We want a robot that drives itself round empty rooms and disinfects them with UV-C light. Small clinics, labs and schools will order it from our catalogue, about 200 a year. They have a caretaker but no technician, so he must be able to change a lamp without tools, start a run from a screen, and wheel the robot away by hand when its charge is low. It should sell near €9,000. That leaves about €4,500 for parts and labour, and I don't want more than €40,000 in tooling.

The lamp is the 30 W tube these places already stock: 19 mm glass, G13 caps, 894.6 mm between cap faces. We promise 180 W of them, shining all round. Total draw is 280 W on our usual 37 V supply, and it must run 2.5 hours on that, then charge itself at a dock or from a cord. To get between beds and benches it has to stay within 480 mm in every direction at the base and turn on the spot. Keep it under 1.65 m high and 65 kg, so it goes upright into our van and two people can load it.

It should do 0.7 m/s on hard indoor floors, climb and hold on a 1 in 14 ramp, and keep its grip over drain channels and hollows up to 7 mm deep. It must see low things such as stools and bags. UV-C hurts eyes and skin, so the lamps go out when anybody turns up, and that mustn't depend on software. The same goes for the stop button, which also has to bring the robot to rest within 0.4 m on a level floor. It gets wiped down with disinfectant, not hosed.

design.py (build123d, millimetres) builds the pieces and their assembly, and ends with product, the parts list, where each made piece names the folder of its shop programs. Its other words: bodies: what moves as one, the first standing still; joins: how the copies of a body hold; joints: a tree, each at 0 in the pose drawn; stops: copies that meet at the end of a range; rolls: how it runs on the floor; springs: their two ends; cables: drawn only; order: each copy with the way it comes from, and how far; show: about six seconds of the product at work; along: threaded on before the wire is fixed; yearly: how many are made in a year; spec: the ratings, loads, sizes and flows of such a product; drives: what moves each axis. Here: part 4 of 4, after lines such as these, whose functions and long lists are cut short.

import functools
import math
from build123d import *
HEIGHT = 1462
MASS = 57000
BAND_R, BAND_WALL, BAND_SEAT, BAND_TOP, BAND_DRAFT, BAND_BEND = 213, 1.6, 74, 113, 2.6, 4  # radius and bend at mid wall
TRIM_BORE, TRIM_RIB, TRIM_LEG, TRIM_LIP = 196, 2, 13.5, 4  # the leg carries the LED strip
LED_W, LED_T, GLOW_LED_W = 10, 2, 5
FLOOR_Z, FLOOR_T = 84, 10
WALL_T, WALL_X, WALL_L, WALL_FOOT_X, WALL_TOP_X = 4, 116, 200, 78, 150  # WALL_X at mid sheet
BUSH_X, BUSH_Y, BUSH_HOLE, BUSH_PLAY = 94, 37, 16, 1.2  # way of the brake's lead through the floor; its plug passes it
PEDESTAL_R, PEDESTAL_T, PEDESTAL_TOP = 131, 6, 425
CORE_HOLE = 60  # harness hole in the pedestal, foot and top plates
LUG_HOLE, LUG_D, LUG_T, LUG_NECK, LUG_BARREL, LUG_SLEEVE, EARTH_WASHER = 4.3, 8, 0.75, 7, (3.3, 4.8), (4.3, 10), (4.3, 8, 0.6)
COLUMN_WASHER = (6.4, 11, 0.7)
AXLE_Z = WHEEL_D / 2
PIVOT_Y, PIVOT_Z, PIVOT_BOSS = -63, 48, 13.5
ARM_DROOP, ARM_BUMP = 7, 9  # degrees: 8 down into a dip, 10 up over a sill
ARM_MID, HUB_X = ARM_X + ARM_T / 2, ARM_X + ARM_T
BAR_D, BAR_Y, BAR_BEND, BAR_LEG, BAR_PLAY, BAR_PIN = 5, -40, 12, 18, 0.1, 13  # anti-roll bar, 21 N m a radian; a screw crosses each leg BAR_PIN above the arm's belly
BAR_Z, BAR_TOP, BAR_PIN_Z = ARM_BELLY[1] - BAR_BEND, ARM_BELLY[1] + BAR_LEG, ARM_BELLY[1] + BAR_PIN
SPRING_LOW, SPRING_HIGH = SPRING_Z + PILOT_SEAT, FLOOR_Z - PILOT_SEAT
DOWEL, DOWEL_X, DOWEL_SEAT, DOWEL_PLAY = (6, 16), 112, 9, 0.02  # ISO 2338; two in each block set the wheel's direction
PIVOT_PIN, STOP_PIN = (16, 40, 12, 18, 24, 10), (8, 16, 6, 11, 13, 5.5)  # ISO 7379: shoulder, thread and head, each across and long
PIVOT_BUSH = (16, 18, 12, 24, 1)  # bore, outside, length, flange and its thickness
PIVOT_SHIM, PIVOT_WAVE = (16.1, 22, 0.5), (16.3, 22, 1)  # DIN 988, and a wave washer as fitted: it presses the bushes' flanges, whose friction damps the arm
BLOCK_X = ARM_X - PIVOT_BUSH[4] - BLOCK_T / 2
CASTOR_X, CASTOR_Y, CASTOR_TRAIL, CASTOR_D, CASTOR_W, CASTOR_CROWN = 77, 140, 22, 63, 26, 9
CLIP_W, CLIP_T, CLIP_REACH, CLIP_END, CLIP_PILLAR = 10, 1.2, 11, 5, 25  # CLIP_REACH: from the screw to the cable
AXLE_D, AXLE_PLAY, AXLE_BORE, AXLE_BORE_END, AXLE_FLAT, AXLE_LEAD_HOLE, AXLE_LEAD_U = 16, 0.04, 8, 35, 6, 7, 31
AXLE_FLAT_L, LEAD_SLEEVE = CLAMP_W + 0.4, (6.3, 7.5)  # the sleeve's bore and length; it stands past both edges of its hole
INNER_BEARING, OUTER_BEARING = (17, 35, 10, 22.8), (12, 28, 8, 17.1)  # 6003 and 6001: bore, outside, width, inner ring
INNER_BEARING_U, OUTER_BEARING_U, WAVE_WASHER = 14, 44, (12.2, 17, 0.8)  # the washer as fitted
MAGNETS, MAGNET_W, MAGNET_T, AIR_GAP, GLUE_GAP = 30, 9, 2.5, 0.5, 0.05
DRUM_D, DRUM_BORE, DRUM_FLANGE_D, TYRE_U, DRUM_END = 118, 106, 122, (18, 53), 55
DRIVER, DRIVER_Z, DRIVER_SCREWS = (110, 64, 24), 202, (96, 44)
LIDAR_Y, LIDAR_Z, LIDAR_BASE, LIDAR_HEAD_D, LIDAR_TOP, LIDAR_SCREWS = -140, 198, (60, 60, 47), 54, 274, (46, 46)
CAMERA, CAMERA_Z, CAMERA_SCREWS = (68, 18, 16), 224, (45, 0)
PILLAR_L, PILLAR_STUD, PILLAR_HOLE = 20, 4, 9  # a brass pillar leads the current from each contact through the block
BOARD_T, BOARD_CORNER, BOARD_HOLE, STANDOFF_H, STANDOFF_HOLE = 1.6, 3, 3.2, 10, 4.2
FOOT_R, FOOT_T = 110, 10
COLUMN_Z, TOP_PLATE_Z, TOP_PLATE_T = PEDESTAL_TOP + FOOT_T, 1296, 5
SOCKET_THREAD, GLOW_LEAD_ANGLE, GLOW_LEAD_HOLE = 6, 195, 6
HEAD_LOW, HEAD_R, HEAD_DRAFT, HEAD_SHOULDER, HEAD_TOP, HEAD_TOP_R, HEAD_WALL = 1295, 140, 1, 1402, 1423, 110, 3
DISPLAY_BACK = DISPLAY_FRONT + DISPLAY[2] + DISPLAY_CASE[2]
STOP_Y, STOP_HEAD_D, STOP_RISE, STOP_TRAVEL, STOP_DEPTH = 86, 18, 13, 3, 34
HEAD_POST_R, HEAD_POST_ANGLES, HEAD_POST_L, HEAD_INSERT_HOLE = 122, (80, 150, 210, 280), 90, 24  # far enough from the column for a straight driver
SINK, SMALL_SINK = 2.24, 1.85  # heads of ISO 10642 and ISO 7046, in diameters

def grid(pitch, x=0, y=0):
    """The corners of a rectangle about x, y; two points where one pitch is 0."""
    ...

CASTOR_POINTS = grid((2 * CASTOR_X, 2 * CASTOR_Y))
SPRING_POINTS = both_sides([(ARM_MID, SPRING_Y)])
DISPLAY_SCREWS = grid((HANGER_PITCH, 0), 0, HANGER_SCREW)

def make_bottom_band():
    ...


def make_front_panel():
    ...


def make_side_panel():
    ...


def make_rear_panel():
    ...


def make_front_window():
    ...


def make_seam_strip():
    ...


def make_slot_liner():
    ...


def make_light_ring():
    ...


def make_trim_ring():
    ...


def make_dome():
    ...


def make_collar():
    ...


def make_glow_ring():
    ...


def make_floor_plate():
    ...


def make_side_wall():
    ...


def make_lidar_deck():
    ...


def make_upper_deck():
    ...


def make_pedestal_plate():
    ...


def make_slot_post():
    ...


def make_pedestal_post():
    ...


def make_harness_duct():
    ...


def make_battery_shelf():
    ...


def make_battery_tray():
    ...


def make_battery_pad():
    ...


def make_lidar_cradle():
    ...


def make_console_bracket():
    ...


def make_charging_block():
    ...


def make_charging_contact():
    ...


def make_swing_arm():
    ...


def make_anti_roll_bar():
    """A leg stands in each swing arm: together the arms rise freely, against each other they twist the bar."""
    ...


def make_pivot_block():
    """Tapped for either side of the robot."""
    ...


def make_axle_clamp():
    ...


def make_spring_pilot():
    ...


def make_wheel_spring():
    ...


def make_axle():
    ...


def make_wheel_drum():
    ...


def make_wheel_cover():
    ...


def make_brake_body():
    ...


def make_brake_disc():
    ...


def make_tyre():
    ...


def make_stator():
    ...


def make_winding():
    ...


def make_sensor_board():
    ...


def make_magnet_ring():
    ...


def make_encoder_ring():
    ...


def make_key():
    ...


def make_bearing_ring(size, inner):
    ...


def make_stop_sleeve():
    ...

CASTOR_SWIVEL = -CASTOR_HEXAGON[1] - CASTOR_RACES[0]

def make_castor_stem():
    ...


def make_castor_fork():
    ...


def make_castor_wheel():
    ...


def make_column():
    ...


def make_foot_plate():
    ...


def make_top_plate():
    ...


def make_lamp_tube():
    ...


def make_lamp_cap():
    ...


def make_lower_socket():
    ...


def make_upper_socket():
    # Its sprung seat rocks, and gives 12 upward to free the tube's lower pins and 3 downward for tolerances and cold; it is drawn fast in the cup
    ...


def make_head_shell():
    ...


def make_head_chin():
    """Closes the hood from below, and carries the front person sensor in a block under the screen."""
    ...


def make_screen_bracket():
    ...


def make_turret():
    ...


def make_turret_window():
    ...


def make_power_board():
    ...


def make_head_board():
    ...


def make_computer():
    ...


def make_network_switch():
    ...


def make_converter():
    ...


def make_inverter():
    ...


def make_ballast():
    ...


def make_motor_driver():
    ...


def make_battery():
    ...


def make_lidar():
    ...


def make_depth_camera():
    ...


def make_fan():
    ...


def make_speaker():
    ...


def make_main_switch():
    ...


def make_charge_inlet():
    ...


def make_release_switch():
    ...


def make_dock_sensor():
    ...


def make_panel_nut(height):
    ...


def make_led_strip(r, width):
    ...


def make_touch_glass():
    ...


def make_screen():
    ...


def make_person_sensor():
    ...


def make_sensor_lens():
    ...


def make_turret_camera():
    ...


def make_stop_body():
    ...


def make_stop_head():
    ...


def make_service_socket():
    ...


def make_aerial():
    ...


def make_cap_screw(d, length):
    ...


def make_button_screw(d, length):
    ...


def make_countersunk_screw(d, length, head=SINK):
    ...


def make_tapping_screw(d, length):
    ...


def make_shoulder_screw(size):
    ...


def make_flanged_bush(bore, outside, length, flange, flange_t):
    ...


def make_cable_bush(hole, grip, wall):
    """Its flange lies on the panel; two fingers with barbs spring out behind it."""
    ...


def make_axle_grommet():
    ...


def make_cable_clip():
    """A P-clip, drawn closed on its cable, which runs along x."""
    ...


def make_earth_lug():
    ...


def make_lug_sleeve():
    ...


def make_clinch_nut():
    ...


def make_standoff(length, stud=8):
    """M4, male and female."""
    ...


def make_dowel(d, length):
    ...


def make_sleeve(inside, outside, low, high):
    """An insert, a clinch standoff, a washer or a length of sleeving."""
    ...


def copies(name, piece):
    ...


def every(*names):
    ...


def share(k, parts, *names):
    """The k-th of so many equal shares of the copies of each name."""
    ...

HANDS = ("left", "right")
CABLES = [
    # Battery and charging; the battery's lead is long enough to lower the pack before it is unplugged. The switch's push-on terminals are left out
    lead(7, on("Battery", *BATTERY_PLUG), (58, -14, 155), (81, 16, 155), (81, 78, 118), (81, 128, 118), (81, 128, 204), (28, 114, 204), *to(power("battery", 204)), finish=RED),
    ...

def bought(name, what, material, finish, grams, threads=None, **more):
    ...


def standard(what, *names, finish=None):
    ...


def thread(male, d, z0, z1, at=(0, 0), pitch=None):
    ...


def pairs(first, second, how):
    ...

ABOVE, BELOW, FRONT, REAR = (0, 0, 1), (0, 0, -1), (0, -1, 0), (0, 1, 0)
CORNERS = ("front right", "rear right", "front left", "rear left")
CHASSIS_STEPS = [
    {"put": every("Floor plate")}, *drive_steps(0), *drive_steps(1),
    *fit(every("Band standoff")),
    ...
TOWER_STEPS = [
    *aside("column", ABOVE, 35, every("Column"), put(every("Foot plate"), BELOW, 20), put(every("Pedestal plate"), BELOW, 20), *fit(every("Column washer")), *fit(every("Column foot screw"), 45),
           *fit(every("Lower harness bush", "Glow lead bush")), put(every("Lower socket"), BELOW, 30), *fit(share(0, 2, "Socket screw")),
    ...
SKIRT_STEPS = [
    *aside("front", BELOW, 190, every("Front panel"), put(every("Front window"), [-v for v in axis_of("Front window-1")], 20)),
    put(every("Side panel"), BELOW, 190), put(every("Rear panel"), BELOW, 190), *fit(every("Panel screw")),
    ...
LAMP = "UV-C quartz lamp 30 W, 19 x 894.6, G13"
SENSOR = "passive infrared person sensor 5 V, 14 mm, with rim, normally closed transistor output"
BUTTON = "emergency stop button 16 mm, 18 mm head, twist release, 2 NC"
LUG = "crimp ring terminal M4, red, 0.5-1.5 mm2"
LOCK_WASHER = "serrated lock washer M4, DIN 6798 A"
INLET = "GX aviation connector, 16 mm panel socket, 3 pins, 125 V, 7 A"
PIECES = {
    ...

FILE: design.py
    **bought("Lead bush", "snap-in cable bush for a 16 mm hole", "PA6", "black plastic", 1), **bought("Lead sleeve", "varnished glass-fibre sleeving 6.3 x 7, class F", "glass fibre", "white", 0.1),
    **bought("Lower harness bush", "snap-in cable bush for a 60 mm hole, 6 mm grip", "PA6", "black plastic", 4),
    **bought("Upper harness bush", "snap-in cable bush for a 60 mm hole, 5 mm grip", "PA6", "black plastic", 4),
    **bought("Earth lug", LUG, "copper, tinned", "tin", 0.56), **bought("Lug sleeve", LUG, "PVC", "red plastic", 0.08),
    **bought("Earth washer", LOCK_WASHER, "spring steel", "zinc steel", 0.15),
    **bought("Contact lug", LUG, "copper, tinned", "tin", 0.56), **bought("Contact lug sleeve", LUG, "PVC", "red plastic", 0.08),
    **bought("Terminal washer", LOCK_WASHER, "spring steel", "zinc steel", 0.15), **bought("Column washer", "serrated lock washer M6, DIN 6798 A", "spring steel", "zinc steel", 0.35),
    **bought("Glow lead bush", "snap-in cable bush for a 6 mm hole", "PA6", "black plastic", 0.2),
    **bought("Battery", "lithium-ion battery pack 37 V 20.8 Ah, 10S8P, with protection board and thermistor", "PVC", "#2a5db0 plastic", 4400),
    **bought("Computer", "fanless navigation computer 12 V 18 W with CAN bus, RS-232 and inertial sensor", "aluminium", "dark grey paint", 800),
    **bought("Network switch", "Ethernet switch 12 V 2 W", "steel", "dark grey paint", 220),
    **bought("Converter", "DC converter 36 V to 12 V 8 A, cuts out under 33 V", "aluminium", "aluminium", 190),
    **bought("Motor driver", "brushless servo driver 24 to 48 V, 10 A, 20 A peak, CAN bus", "aluminium", "dark grey paint", 300, [thread(False, 4, 0, 8, p) for p in grid(DRIVER_SCREWS)]),
    **bought("Inverter", "sine inverter 36 V to 220 V 300 W, isolated and enclosed, with overload and earth-fault cut-out", "aluminium", "aluminium", 900),
    **bought("Ballast", "twin electronic ballast 220 V for 2 x 30 W, enclosed", "PC", "white plastic", 220),
    **bought("Lidar", "2D lidar 270 degrees, 20 m, 12 V 3 W", "aluminium", "#101012 plastic", 250, [thread(False, 3, 0, 8, p) for p in grid(LIDAR_SCREWS)]),
    **bought("Depth camera", "depth camera, USB 5 V 2 W", "aluminium", "black plastic", 35, [thread(False, 3, 0, 6, p) for p in grid(CAMERA_SCREWS)]),
    **bought("Fan", "fan 12 V 1.5 W, 50 x 50 x 15", "PBT-GF30", "black plastic", 31),
    **bought("Speaker", "voice loudspeaker 40 mm, 8 ohm 1 W", "steel", "zinc steel", 11),
    **bought("Main switch", "rocker switch 31 x 25, cut-out 28.5 x 22, 2-pole, 20 A", "PA6", "black plastic", 15),
    **bought("Charge inlet", INLET, "zinc", "nickel", 12, [thread(True, 16, 0, 11.5, pitch=1)]), **bought("Inlet nut", "panel nut M16 x 1, 2 thick", "brass", "nickel", 1.5, [thread(False, 16, 0, 2, pitch=1)]),
    **bought("Brake release switch", "latching push button 16 mm, two changeover contacts, 48 V 3 A", "stainless steel 304", "stainless steel", 16, [thread(True, 16, -16, 0, pitch=1)]),
    **bought("Release switch nut", "panel nut M16 x 1, 2 thick", "brass", "nickel", 1.5, [thread(False, 16, 0, 2, pitch=1)]),
    **bought("Dock sensor", "infrared dock beacon receiver with range finder, 5 V, M16 x 1", "PC", "#151517 plastic", 8, [thread(True, 16, 0, 11.5, pitch=1)]),
    **bought("Dock sensor nut", "panel nut M16 x 1, 2 thick", "brass", "nickel", 1.5, [thread(False, 16, 0, 2, pitch=1)]),
    **bought("Ring LED strip", "flexible LED strip 10 wide, 12 V 2 W, self-adhesive", "silicone", "white plastic", 30),
    **bought("Glow LED strip", "flexible LED strip 5 wide, 12 V 1 W, self-adhesive", "silicone", "#b9c2ff plastic", 8),
    **bought("Lamp tube", LAMP, "glass", "#3ff5f5 glass", 105), **bought("Lamp cap", LAMP, "aluminium", "aluminium", 6),
    **bought("Lower socket", "lamp holder G13, ceramic, 250 V 2 A", "ceramic", "white", 18), **bought("Upper socket", "lamp holder G13, plunger cup with sprung, rocking seat, 15 mm travel, ceramic, 250 V 2 A", "ceramic", "white", 36),
    **bought("Screen", "7 inch screen, panel 165 x 100, with computer and Wi-Fi, 12 V 6 W", "glass", "#07182e plastic", 240,
             [thread(False, 3, -DISPLAY_BACK, 6 - DISPLAY_BACK, p) for p in DISPLAY_SCREWS]),
    **bought("Touch glass", "touch cover glass 177 x 102 x 2", "glass", "#07182e plastic", 90),
    **bought("Person sensor", SENSOR, "ABS", "#8a8c90 plastic", 3), **bought("Sensor lens", SENSOR, "HDPE", "white plastic", 0.2),
    **bought("Service socket", "USB-C socket with lead", "stainless steel 304", "black", 0.5),
    **bought("Aerial", "Wi-Fi aerial, self-adhesive, with lead", "FR4", "black", 2),
    **bought("Turret camera", "infrared camera module 36 round, with lens and four 850 nm LEDs, USB 5 V 2 W", "FR4", "black", 15),
    **bought("Stop button body", BUTTON, "PA6", "light grey plastic", 9, [thread(True, 16, -12, 0, pitch=1)]), **bought("Stop button head", BUTTON, "PA6", "#b01010 plastic", 3),
    **bought("Stop button nut", "panel nut M16 x 1, 3 thick", "PA6", "grey plastic", 1, [thread(False, 16, 0, 3, pitch=1)]),

    # The screws of wheels, arms and frame, and the castors' stems, are set with medium thread locker; the axle clamps take 5 N m, the stems 25 N m from a crowfoot.
    **bought("Band standoff", "brass hexagon pillar M4 x 10 with stud", "brass", "brass", 3.6,
             [thread(True, 4, 0, -8), thread(False, 4, FLOOR_Z - BAND_SEAT, FLOOR_Z - BAND_SEAT - 8)]),
    **bought("Head post", "aluminium hexagon pillar M4 x 90 with stud", "aluminium", "aluminium", 10,
             [thread(True, 4, 0, -8), thread(False, 4, HEAD_POST_L, HEAD_POST_L - 8)]),
    **bought("Clip pillar", "brass hexagon pillar M4 x 25 with stud", "brass", "brass", 8.6,
             [thread(True, 4, 0, -8), thread(False, 4, CLIP_PILLAR, CLIP_PILLAR - 8)]),
    **bought("Contact pillar", "brass hexagon pillar M4 x 20 with 4 mm stud", "brass", "brass", 6.8,
             [thread(True, 4, 0, -PILLAR_STUD), thread(False, 4, PILLAR_L, PILLAR_L - 8)]),
    **bought("Panel screw", "countersunk screw ISO 7046 M3 x 8", "steel", "zinc steel", 0.5, [thread(True, 3, -1.5, -8)]),
    **bought("Collar screw", "countersunk screw ISO 7046 M3 x 8", "steel", "zinc steel", 0.5, [thread(True, 3, -1.5, -8)]),
    **standard("ISO4762 M3x6", "Power board screw", "Camera screw", "Screen screw"), **standard("ISO4762 M3x8", "Lidar screw", "Socket screw"), **standard("ISO4762 M3x16", "Console screw"),
    **standard("ISO4762 M3x10", "Bar screw"), **standard("ISO4762 M3x20", "Brake screw"), **standard("ISO4762 M6x35", "Column foot screw"), **standard("ISO2338 6x16", "Block dowel"),
    **standard("ISO4762 M4x6", "Computer screw", "Cradle screw"), **standard("ISO4762 M4x8", "Floor unit screw", "Deck unit screw", "Earth screw", "Terminal screw", "Clip screw"),
    **standard("ISO4762 M4x10", "Driver screw"), **standard("ISO4762 M4x16", "Contact screw"), **standard("ISO4762 M4x20", "Fan screw"),
    **standard("ISO4762 M5x10", "Shelf screw", "Bracket screw"), **standard("ISO4762 M6x12", "Wall screw"), **standard("ISO4762 M6x20", "Clamp screw"),
    **standard("ISO4762 M6x25", "Block screw", "Strip foot screw"), **standard("ISO4762 M8x16", "Slot post screw"),
    **standard("ISO7380 M4x8", "Band screw", "Ring screw"), **standard("ISO7380 M4x12", "Head screw"),
    **standard("ISO7380 M6x16", "Post foot screw", finish="blackened steel"), **standard("ISO7380 M5x12", "Tray screw"),
    **standard("ISO10642 M3x10", "Cover screw"), **standard("ISO10642 M4x10", "Deck screw", finish="blackened steel"), **standard("ISO10642 M5x16", "Pilot screw"),
    **standard("ISO10642 M6x20", "Strip head screw", finish="blackened steel"), **standard("ISO10642 M6x20", "Post head screw", "Column head screw"),
    **standard("TAPPING 2.2x6.5", "Turret camera screw"), **standard("TAPPING 2.9x9.5", "Head board screw", "Screen bracket screw"),
    **standard("TAPPING 2.9x13", "Chin screw", "Turret screw"),
    **standard("INSERT M4x8", "Head insert"), **standard("STANDOFF M3x10", "Board standoff"), **standard("CLINCH M4", "Clinch nut"),
}

BODIES = {"frame": every("Floor plate"), "stop button": every("Stop button head")}
JOINTS = [{"name": "stop button", "type": "slide", "on": "frame", "moves": "stop button", "at": [0, STOP_Y, HEAD_TOP], "axis": BELOW, "range": [0, STOP_TRAVEL],
           "holds_by": every("Stop button head", "Stop button body")}]
for k, (hand, side) in enumerate(zip(HANDS, (1, -1))):
    BODIES[f"{hand} arm"] = [f"Spring pilot-{k + 1}", f"Pilot screw-{k + 1}"] + share(2 * k, 4, "Clip pillar", "Cable clip", "Clip screw") + share(
        k, 2, "Swing arm", "Pivot pin", "Pivot shim", "Pivot wave washer", "Bar screw", "Axle grommet", "Stop pin", "Stop sleeve", "Axle clamp", "Clamp screw", "Axle", "Stator key", "Lead sleeve",
        "Stator", "Winding", "Motor sensor board", "Cover bearing inner ring", "Drum bearing inner ring", "Wave washer", "Brake body", "Brake screw")
    BODIES[f"{hand} wheel"] = share(k, 2, "Wheel drum", "Wheel cover", "Cover screw", "Tyre", "Magnet ring", "Encoder ring", "Cover bearing outer ring", "Drum bearing outer ring", "Brake disc")
    JOINTS += [{"name": f"{hand} arm", "type": "hinge", "on": "frame", "moves": f"{hand} arm", "at": [side * BLOCK_X, PIVOT_Y, PIVOT_Z], "axis": [1, 0, 0],
                "range": [-ARM_DROOP, ARM_BUMP]},  # below 0 the wheel follows a dip in the floor
               {"name": f"{hand} wheel", "type": "hinge", "on": f"{hand} arm", "moves": f"{hand} wheel", "at": [side * (HUB_X + sum(TYRE_U) / 2), 0, AXLE_Z], "axis": [1, 0, 0]}]
for k, (corner, (x, y)) in enumerate(zip(CORNERS, CASTOR_POINTS)):
    BODIES[f"{corner} swivel"], BODIES[f"{corner} castor"] = share(k, 4, "Castor fork"), share(k, 4, "Castor wheel")
    JOINTS += [{"name": f"{corner} swivel", "type": "hinge", "on": "frame", "moves": f"{corner} swivel", "at": [x, y, FLOOR_Z + CASTOR_SWIVEL], "axis": ABOVE},
               {"name": f"{corner} castor", "type": "hinge", "on": f"{corner} swivel", "moves": f"{corner} castor", "at": [x, y - CASTOR_TRAIL, CASTOR_D / 2], "axis": [1, 0, 0]}]

JOINS = [
    *pairs("Pivot bush", "Pivot block", "press"), *pairs("Stator", "Axle", "press"), *pairs("Magnet ring", "Wheel drum", "glue"), *pairs("Tyre", "Wheel drum", "glue"),
    *pairs("Encoder ring", "Wheel drum", "glue"), *pairs("Block dowel", "Pivot block", "press"),
    *pairs("Cover bearing outer ring", "Wheel cover", "press"), *pairs("Drum bearing outer ring", "Wheel drum", "press"),
    *pairs("Axle grommet", "Axle", "glue"),  # potted, with the cable in it
    *pairs("Lead sleeve", "Axle", "glue"), *pairs("Lead bush", "Floor plate", "snap"), *pairs("Glow lead bush", "Pedestal plate", "snap"),
    *pairs("Lower harness bush", "Pedestal plate", "snap"), *pairs("Upper harness bush", "Top plate", "snap"),
    *pairs("Board standoff", "Battery shelf", "press"), *pairs("Clinch nut", "Battery shelf", "press"),  # both are clinched
    *pairs("Head insert", "Head shell", "press"),  # knurled and melted in
    *pairs("Battery pad", "Battery shelf", "glue"), *pairs("Main switch", "Console bracket", "snap"),
    *pairs("Front window", "Front panel", "glue"), *pairs("Slot liner", "Lidar deck", "glue"), *pairs("Speaker", "Upper deck", "glue"),
    *pairs("Ring LED strip", "Trim ring", "glue"), *pairs("Glow LED strip", "Foot plate", "glue"),
    *pairs("Glow ring", "Collar", "rests"),  # it lifts out to uncover the collar's screws
    *pairs("Touch glass", "Head shell", "glue"), *pairs("Screen", "Head shell", "glue"), *pairs("Aerial", "Head shell", "glue"),
    *pairs("Turret window", "Turret", "glue"), *pairs("Service socket", "Head chin", "glue"),
    ["Person sensor-1", "Head chin-1", "glue"], *[[sensor, "Head shell-1", "glue"] for sensor in every("Person sensor")[1:]]]


if __name__ == "__main__":
    assembly = Compound(children=[
        *copies("Floor plate", make_floor_plate()),  # Floor plate
        *copies("Side wall", make_side_wall()),  # Side wall
        *copies("Wall screw", make_cap_screw(6, 12)),  # Wall screw
        *copies("Pivot block", make_pivot_block()),  # Pivot block
        *copies("Block dowel", make_dowel(*DOWEL)),  # Block dowel
        *copies("Block screw", make_cap_screw(6, 25)),  # Block screw
        *copies("Pivot bush", make_flanged_bush(*PIVOT_BUSH)),  # Pivot bush
        *copies("Pivot pin", make_shoulder_screw(PIVOT_PIN)),  # Pivot pin
        *copies("Pivot shim", make_sleeve(*PIVOT_SHIM[:2], 0, PIVOT_SHIM[2])),  # Pivot shim
        *copies("Pivot wave washer", make_sleeve(*PIVOT_WAVE[:2], 0, PIVOT_WAVE[2])),  # Pivot wave washer
        *copies("Swing arm", make_swing_arm()),  # Swing arm
        *copies("Anti-roll bar", make_anti_roll_bar()),  # Anti-roll bar
        *copies("Bar screw", make_cap_screw(3, 10)),  # Bar screw
        *copies("Axle grommet", make_axle_grommet()),  # Axle grommet
        *copies("Clip pillar", make_standoff(CLIP_PILLAR)),  # Clip pillar
        *copies("Cable clip", make_cable_clip()),  # Cable clip
        *copies("Clip screw", make_cap_screw(4, 8)),  # Clip screw
        *copies("Stop pin", make_shoulder_screw(STOP_PIN)),  # Stop pin
        *copies("Stop sleeve", make_stop_sleeve()),  # Stop sleeve
        *copies("Axle clamp", make_axle_clamp()),  # Axle clamp
        *copies("Clamp screw", make_cap_screw(6, 20)),  # Clamp screw
        *copies("Spring pilot", make_spring_pilot()),  # Spring pilot
        *copies("Pilot screw", make_countersunk_screw(5, 16)),  # Pilot screw
        *copies("Wheel spring", make_wheel_spring()),  # Wheel spring
        *copies("Axle", make_axle()),  # Axle
        *copies("Stator key", make_key()),  # Stator key
        *copies("Lead sleeve", make_sleeve(LEAD_SLEEVE[0], AXLE_LEAD_HOLE - GLUE_GAP, -LEAD_SLEEVE[1], 0)),  # Lead sleeve
        *copies("Stator", make_stator()),  # Stator
        *copies("Winding", make_winding()),  # Winding
        *copies("Motor sensor board", make_sensor_board()),  # Motor sensor board
        *copies("Magnet ring", make_magnet_ring()),  # Magnet ring
        *copies("Encoder ring", make_encoder_ring()),  # Encoder ring
        *copies("Wheel drum", make_wheel_drum()),  # Wheel drum
        *copies("Wheel cover", make_wheel_cover()),  # Wheel cover
        *copies("Cover screw", make_countersunk_screw(3, 10)),  # Cover screw
        *copies("Wave washer", make_sleeve(*WAVE_WASHER[:2], 0, WAVE_WASHER[2])),  # Wave washer
        *copies("Brake body", make_brake_body()),  # Brake body
        *copies("Brake disc", make_brake_disc()),  # Brake disc
        *copies("Brake screw", make_cap_screw(3, 20)),  # Brake screw
        *copies("Cover bearing inner ring", make_bearing_ring(INNER_BEARING, True)),  # Cover bearing inner ring
        *copies("Cover bearing outer ring", make_bearing_ring(INNER_BEARING, False)),  # Cover bearing outer ring
        *copies("Drum bearing inner ring", make_bearing_ring(OUTER_BEARING, True)),  # Drum bearing inner ring
        *copies("Drum bearing outer ring", make_bearing_ring(OUTER_BEARING, False)),  # Drum bearing outer ring
        *copies("Tyre", make_tyre()),  # Tyre
        *copies("Castor stem", make_castor_stem()),  # Castor stem
        *copies("Castor fork", make_castor_fork()),  # Castor fork
        *copies("Castor wheel", make_castor_wheel()),  # Castor wheel
        *copies("Lead bush", make_cable_bush(BUSH_HOLE, FLOOR_T + WALL_T, 1.5)),  # Lead bush
        *copies("Battery", make_battery()),  # Battery
        *copies("Battery tray", make_battery_tray()),  # Battery tray
        *copies("Tray screw", make_button_screw(5, 12)),  # Tray screw
        *copies("Battery pad", make_battery_pad()),  # Battery pad
        *copies("Battery shelf", make_battery_shelf()),  # Battery shelf
        *copies("Shelf screw", make_cap_screw(5, 10)),  # Shelf screw
        *copies("Board standoff", make_sleeve(3, STANDOFF_HOLE, 0, STANDOFF_H)),  # Board standoff
        *copies("Power board", make_power_board()),  # Power board
        *copies("Power board screw", make_cap_screw(3, 6)),  # Power board screw
        *copies("Clinch nut", make_clinch_nut()),  # Clinch nut
        *copies("Computer", make_computer()),  # Computer
        *copies("Computer screw", make_cap_screw(4, 6)),  # Computer screw
        *copies("Network switch", make_network_switch()),  # Network switch
        *copies("Converter", make_converter()),  # Converter
        *copies("Floor unit screw", make_cap_screw(4, 8)),  # Floor unit screw
        *copies("Motor driver", make_motor_driver()),  # Motor driver
        *copies("Driver screw", make_cap_screw(4, 10)),  # Driver screw
        *copies("Console bracket", make_console_bracket()),  # Console bracket
        *copies("Bracket screw", make_cap_screw(5, 10)),  # Bracket screw
        *copies("Main switch", make_main_switch()),  # Main switch
        *copies("Brake release switch", make_release_switch()),  # Brake release switch
        *copies("Release switch nut", make_panel_nut(2)),  # Release switch nut
        *copies("Charge inlet", make_charge_inlet()),  # Charge inlet
        *copies("Inlet nut", make_panel_nut(2)),  # Inlet nut
        *copies("Dock sensor", make_dock_sensor()),  # Dock sensor
        *copies("Dock sensor nut", make_panel_nut(2)),  # Dock sensor nut
        *copies("Charging block", make_charging_block()),  # Charging block
        *copies("Charging contact", make_charging_contact()),  # Charging contact
        *copies("Contact screw", make_cap_screw(4, 16)),  # Contact screw
        *copies("Contact pillar", make_standoff(PILLAR_L, PILLAR_STUD)),  # Contact pillar
        *copies("Contact lug", make_earth_lug()),  # Contact lug
        *copies("Contact lug sleeve", make_lug_sleeve()),  # Contact lug sleeve
        *copies("Terminal washer", make_sleeve(*EARTH_WASHER[:2], 0, EARTH_WASHER[2])),  # Terminal washer
        *copies("Terminal screw", make_cap_screw(4, 8)),  # Terminal screw
        *copies("Console screw", make_cap_screw(3, 16)),  # Console screw
        *copies("Seam strip", make_seam_strip()),  # Seam strip
        *copies("Strip foot screw", make_cap_screw(6, 25)),  # Strip foot screw
        *copies("Strip head screw", make_countersunk_screw(6, 20)),  # Strip head screw
        *copies("Front panel", make_front_panel()),  # Front panel
        *copies("Side panel", make_side_panel()),  # Side panel
        *copies("Rear panel", make_rear_panel()),  # Rear panel
        *copies("Panel screw", make_countersunk_screw(3, 8, SMALL_SINK)),  # Panel screw
        *copies("Front window", make_front_window()),  # Front window
        *copies("Band standoff", make_standoff(FLOOR_Z - BAND_SEAT)),  # Band standoff
        *copies("Bottom band", make_bottom_band()),  # Bottom band
        *copies("Band screw", make_button_screw(4, 8)),  # Band screw
        *copies("Lidar deck", make_lidar_deck()),  # Lidar deck
        *copies("Deck screw", make_countersunk_screw(4, 10)),  # Deck screw
        *copies("Lidar cradle", make_lidar_cradle()),  # Lidar cradle
        *copies("Cradle screw", make_cap_screw(4, 6)),  # Cradle screw
        *copies("Lidar", make_lidar()),  # Lidar
        *copies("Lidar screw", make_cap_screw(3, 8)),  # Lidar screw
        *copies("Depth camera", make_depth_camera()),  # Depth camera
        *copies("Camera screw", make_cap_screw(3, 6)),  # Camera screw
        *copies("Slot liner", make_slot_liner()),  # Slot liner
        *copies("Slot post", make_slot_post()),  # Slot post
        *copies("Slot post screw", make_cap_screw(8, 16)),  # Slot post screw
        *copies("Harness duct", make_harness_duct()),  # Harness duct
        *copies("Upper deck", make_upper_deck()),  # Upper deck
        *copies("Pedestal post", make_pedestal_post()),  # Pedestal post
        *copies("Post foot screw", make_button_screw(6, 16)),  # Post foot screw
        *copies("Inverter", make_inverter()),  # Inverter
        *copies("Ballast", make_ballast()),  # Ballast
        *copies("Deck unit screw", make_cap_screw(4, 8)),  # Deck unit screw
        *copies("Fan", make_fan()),  # Fan
        *copies("Fan screw", make_cap_screw(4, 20)),  # Fan screw
        *copies("Speaker", make_speaker()),  # Speaker
        *copies("Earth washer", make_sleeve(*EARTH_WASHER[:2], 0, EARTH_WASHER[2])),  # Earth washer
        *copies("Earth lug", make_earth_lug()),  # Earth lug
        *copies("Lug sleeve", make_lug_sleeve()),  # Lug sleeve
        *copies("Earth screw", make_cap_screw(4, 8)),  # Earth screw
        *copies("Light ring", make_light_ring()),  # Light ring
        *copies("Ring screw", make_button_screw(4, 8)),  # Ring screw
        *copies("Trim ring", make_trim_ring()),  # Trim ring
        *copies("Ring LED strip", make_led_strip(TRIM_BORE + TRIM_RIB, LED_W)),  # Ring LED strip
        *copies("Pedestal plate", make_pedestal_plate()),  # Pedestal plate
        *copies("Post head screw", make_countersunk_screw(6, 20)),  # Post head screw
        *copies("Lower harness bush", make_cable_bush(CORE_HOLE, PEDESTAL_T, 2)),  # Lower harness bush
        *copies("Upper harness bush", make_cable_bush(CORE_HOLE, TOP_PLATE_T, 2)),  # Upper harness bush
        *copies("Glow lead bush", make_cable_bush(GLOW_LEAD_HOLE, PEDESTAL_T, 1)),  # Glow lead bush
        *copies("Dome", make_dome()),  # Dome
        *copies("Collar", make_collar()),  # Collar
        *copies("Collar screw", make_countersunk_screw(3, 8, SMALL_SINK)),  # Collar screw
        *copies("Glow ring", make_glow_ring()),  # Glow ring
        *copies("Glow LED strip", make_led_strip(FOOT_R, GLOW_LED_W)),  # Glow LED strip
        *copies("Foot plate", make_foot_plate()),  # Foot plate
        *copies("Column", make_column()),  # Column
        *copies("Column washer", make_sleeve(*COLUMN_WASHER[:2], 0, COLUMN_WASHER[2])),  # Column washer
        *copies("Column foot screw", make_cap_screw(6, 35)),  # Column foot screw
        *copies("Column head screw", make_countersunk_screw(6, 20)),  # Column head screw
        *copies("Top plate", make_top_plate()),  # Top plate
        *copies("Lower socket", make_lower_socket()),  # Lower socket
        *copies("Upper socket", make_upper_socket()),  # Upper socket
        *copies("Socket screw", make_cap_screw(3, 8)),  # Socket screw
        *copies("Lamp tube", make_lamp_tube()),  # Lamp tube
        *copies("Lamp cap", make_lamp_cap()),  # Lamp cap
        *copies("Head shell", make_head_shell()),  # Head shell
        *copies("Head chin", make_head_chin()),  # Head chin
        *copies("Chin screw", make_tapping_screw(2.9, 13)),  # Chin screw
        *copies("Head insert", make_sleeve(4, 5, -8, 0)),  # Head insert
        *copies("Head post", make_standoff(HEAD_POST_L)),  # Head post
        *copies("Head screw", make_button_screw(4, 12)),  # Head screw
        *copies("Touch glass", make_touch_glass()),  # Touch glass
        *copies("Screen", make_screen()),  # Screen
        *copies("Screen bracket", make_screen_bracket()),  # Screen bracket
        *copies("Screen screw", make_cap_screw(3, 6)),  # Screen screw
        *copies("Screen bracket screw", make_tapping_screw(2.9, 9.5)),  # Screen bracket screw
        *copies("Person sensor", make_person_sensor()),  # Person sensor
        *copies("Sensor lens", make_sensor_lens()),  # Sensor lens
        *copies("Service socket", make_service_socket()),  # Service socket
        *copies("Head board", make_head_board()),  # Head board
        *copies("Head board screw", make_tapping_screw(2.9, 9.5)),  # Head board screw
        *copies("Aerial", make_aerial()),  # Aerial
        *copies("Turret", make_turret()),  # Turret
        *copies("Turret screw", make_tapping_screw(2.9, 13)),  # Turret screw
        *copies("Turret window", make_turret_window()),  # Turret window
        *copies("Turret camera", make_turret_camera()),  # Turret camera
        *copies("Turret camera screw", make_tapping_screw(2.2, 6.5)),  # Turret camera screw
        *copies("Stop button body", make_stop_body()),  # Stop button body
        *copies("Stop button head", make_stop_head()),  # Stop button head
        *copies("Stop button nut", make_panel_nut(3)),  # Stop button nut
    ])

product = {
    "name": "UV-C disinfection robot",
    "yearly": 200,
    "pieces": PIECES,
    "bodies": BODIES,
    "joins": JOINS,
    "joints": JOINTS,
    "stops": [{"joint": f"{hand} arm", "at": angle, "between": share(k, 2, "Stop sleeve", "Side wall")} for k, hand in enumerate(HANDS) for angle in (-ARM_DROOP, ARM_BUMP)],

    "springs": [{"copy": spring, "from": [f"{hand} arm", [*p, SPRING_LOW]], "to": ["frame", [*p, SPRING_HIGH]]} for spring, hand, p in zip(every("Wheel spring"), HANDS, SPRING_POINTS)]
               + [{"copy": "Anti-roll bar-1", "from": ["left arm", [ARM_MID, BAR_Y, BAR_TOP]], "to": ["right arm", [-ARM_MID, BAR_Y, BAR_TOP]]}],
    # Direct drive: 109 rpm give 0.8 m/s. A slope of 5 degrees asks 2.1 N m of each wheel, and the drivers' ramp of 0.5 m/s2 on it 3.1.
    # Without power the brakes hold with 2.5 N m, where 5 degrees ask 1.7, and on the level they stop it from 0.8 m/s in 0.26 m.
    # It backs only to dock, at 0.2 m/s, and then brakes with 3 N m at most.
    "drives": [{"joint": f"{hand} wheel", "by": share(k, 2, "Stator", "Magnet ring"), "rated": 5, "peak": 13, "speed": 660, "brake": True} for k, hand in enumerate(HANDS)],
    "rolls": {"along": FRONT, "wheels": [[f"{hand} wheel", tyre] for hand, tyre in zip(HANDS, every("Tyre"))]
              + [[f"{corner} castor", wheel] for corner, wheel in zip(CORNERS, every("Castor wheel"))]},
    # Supply rails
    #   37 V: battery to the power board, where two fused branches each pass one 20 A pole of the main switch. With the switch off nothing runs, on a charger too.
    #   37 V release, 1 A fuse: battery to the brake release switch. The converter cuts out at 33 V, which leaves a flat battery hours of charge for it.
    #   42 V 6 A: dock contacts and inlet, each through a diode, and a 10 A fuse to the battery's side of the switch. The cord's third pin holds K1 open.
    #   37 V drive, 20 A fuse: relays K1 and K4 (20 A DC) in series to the two servo drivers, each set to draw 10 A at most, and by a 1 A fuse to the brakes.
    #   37 V lamp and logic, 15 A fuse: relays K2 and K3 in series to the inverter (7.5 A at most); ahead of them the converter and the regulators.
    #   220 V 1 A, isolated: inverter to three twin ballasts, and from them two cores to each end of each tube.
    #   Earth: from the inverter by four leads to a screw of its own in column, foot plate, top plate and upper deck, each with a toothed washer on a bare seat.
    #   12 V 8 A: converter (3 A fuse) to computer, network switch, lidar and screen.
    #   12 V 0.5 A twice and 5 V 0.1 A: regulators on the power board, for the relay coils, for fan and LED strips, and for the controller and its sensors.
    # Loads and inputs
    #   Hub motors: one servo driver each (10 A, 20 A peak in the phases), by one cable through the hollow axle with three cores of 1 mm2 and
    #     seven thin ones, drawn as two bundles, for Hall sensors and encoder; CAN from the computer.
    #   Brakes: 0.17 A each from the drive rail through Q9, by leads of their own. They close when the stop is pressed or the rail fails.
    #     The release switch at the rear opens them for wheeling by hand, with the robot on, off or stopped, and holds K1 open meanwhile.
    #   Relays: the first of a pair precharges its load through a PTC; the controller reads the rail behind each, and won't start with a welded contact.
    #   Stop button: each of its two closed contacts feeds one drive relay and one lamp relay through the head harness, and gates the other pair and the brakes,
    #     so either alone cuts drives and lamps without software. The controller reads both, and won't start if they disagree.
    #   Person sensors: head board, which drives one core of the harness high while all four see nobody. A person or a broken core clears a latch,
    #     which drops K2 and K3 without software and stays so until the lamps are started anew.
    #   Dock sensor (beacon and range, looking back) and the voltage on the dock contacts: inputs of the controller.
    #   Lidar and screen: Ethernet. Depth camera: USB to the computer. Turret camera with its infrared lamps, aerial and service socket: to the screen.
    #   Speaker: the computer's sound output. Fan and both LED strips: transistors on the power board, which the computer reaches by RS-232.
    "cables": CABLES,
    # Service, with the main switch off. The tower is not sealed: it is wiped, not sprayed.
    #   A tube needs no tool: it is pushed up against its holder's spring, its foot is swung out, and it is drawn down.
    #   On blocks and with the anti-roll bar off (two screws), the battery comes down with its tray (four screws),
    #     and a drive unit when its plugs, cable clips, stop pin and two block screws are out.
    #   With the band off and its two screws out, a skirt panel bows out of its grooves; the blade fuses stand at the board's rear edge, behind the rear panel.
    #   Collar and dome slide up the column to bare inverter and ballasts. The head (four screws) rises 140 on its leads.
    "order": CHASSIS_STEPS + TOWER_STEPS + SKIRT_STEPS,
    "show": [{"light": True, "seconds": 0.8},
             {"move": {"roll": -500}, "seconds": 1.6},
             {"move": {f"{corner} swivel": 180 for corner in CORNERS}, "seconds": 0.8},
             {"move": {"roll": 300}, "seconds": 2},
             {"move": {"left arm": ARM_BUMP, "right arm": ARM_BUMP}, "seconds": 0.4},
             {"move": {"left arm": 0, "right arm": 0}, "seconds": 0.4}],
    "spec": {"size": [None, None, HEIGHT], "grams": MASS, "volts": 37, "watts": 280, "run_hours": 2.5},
}
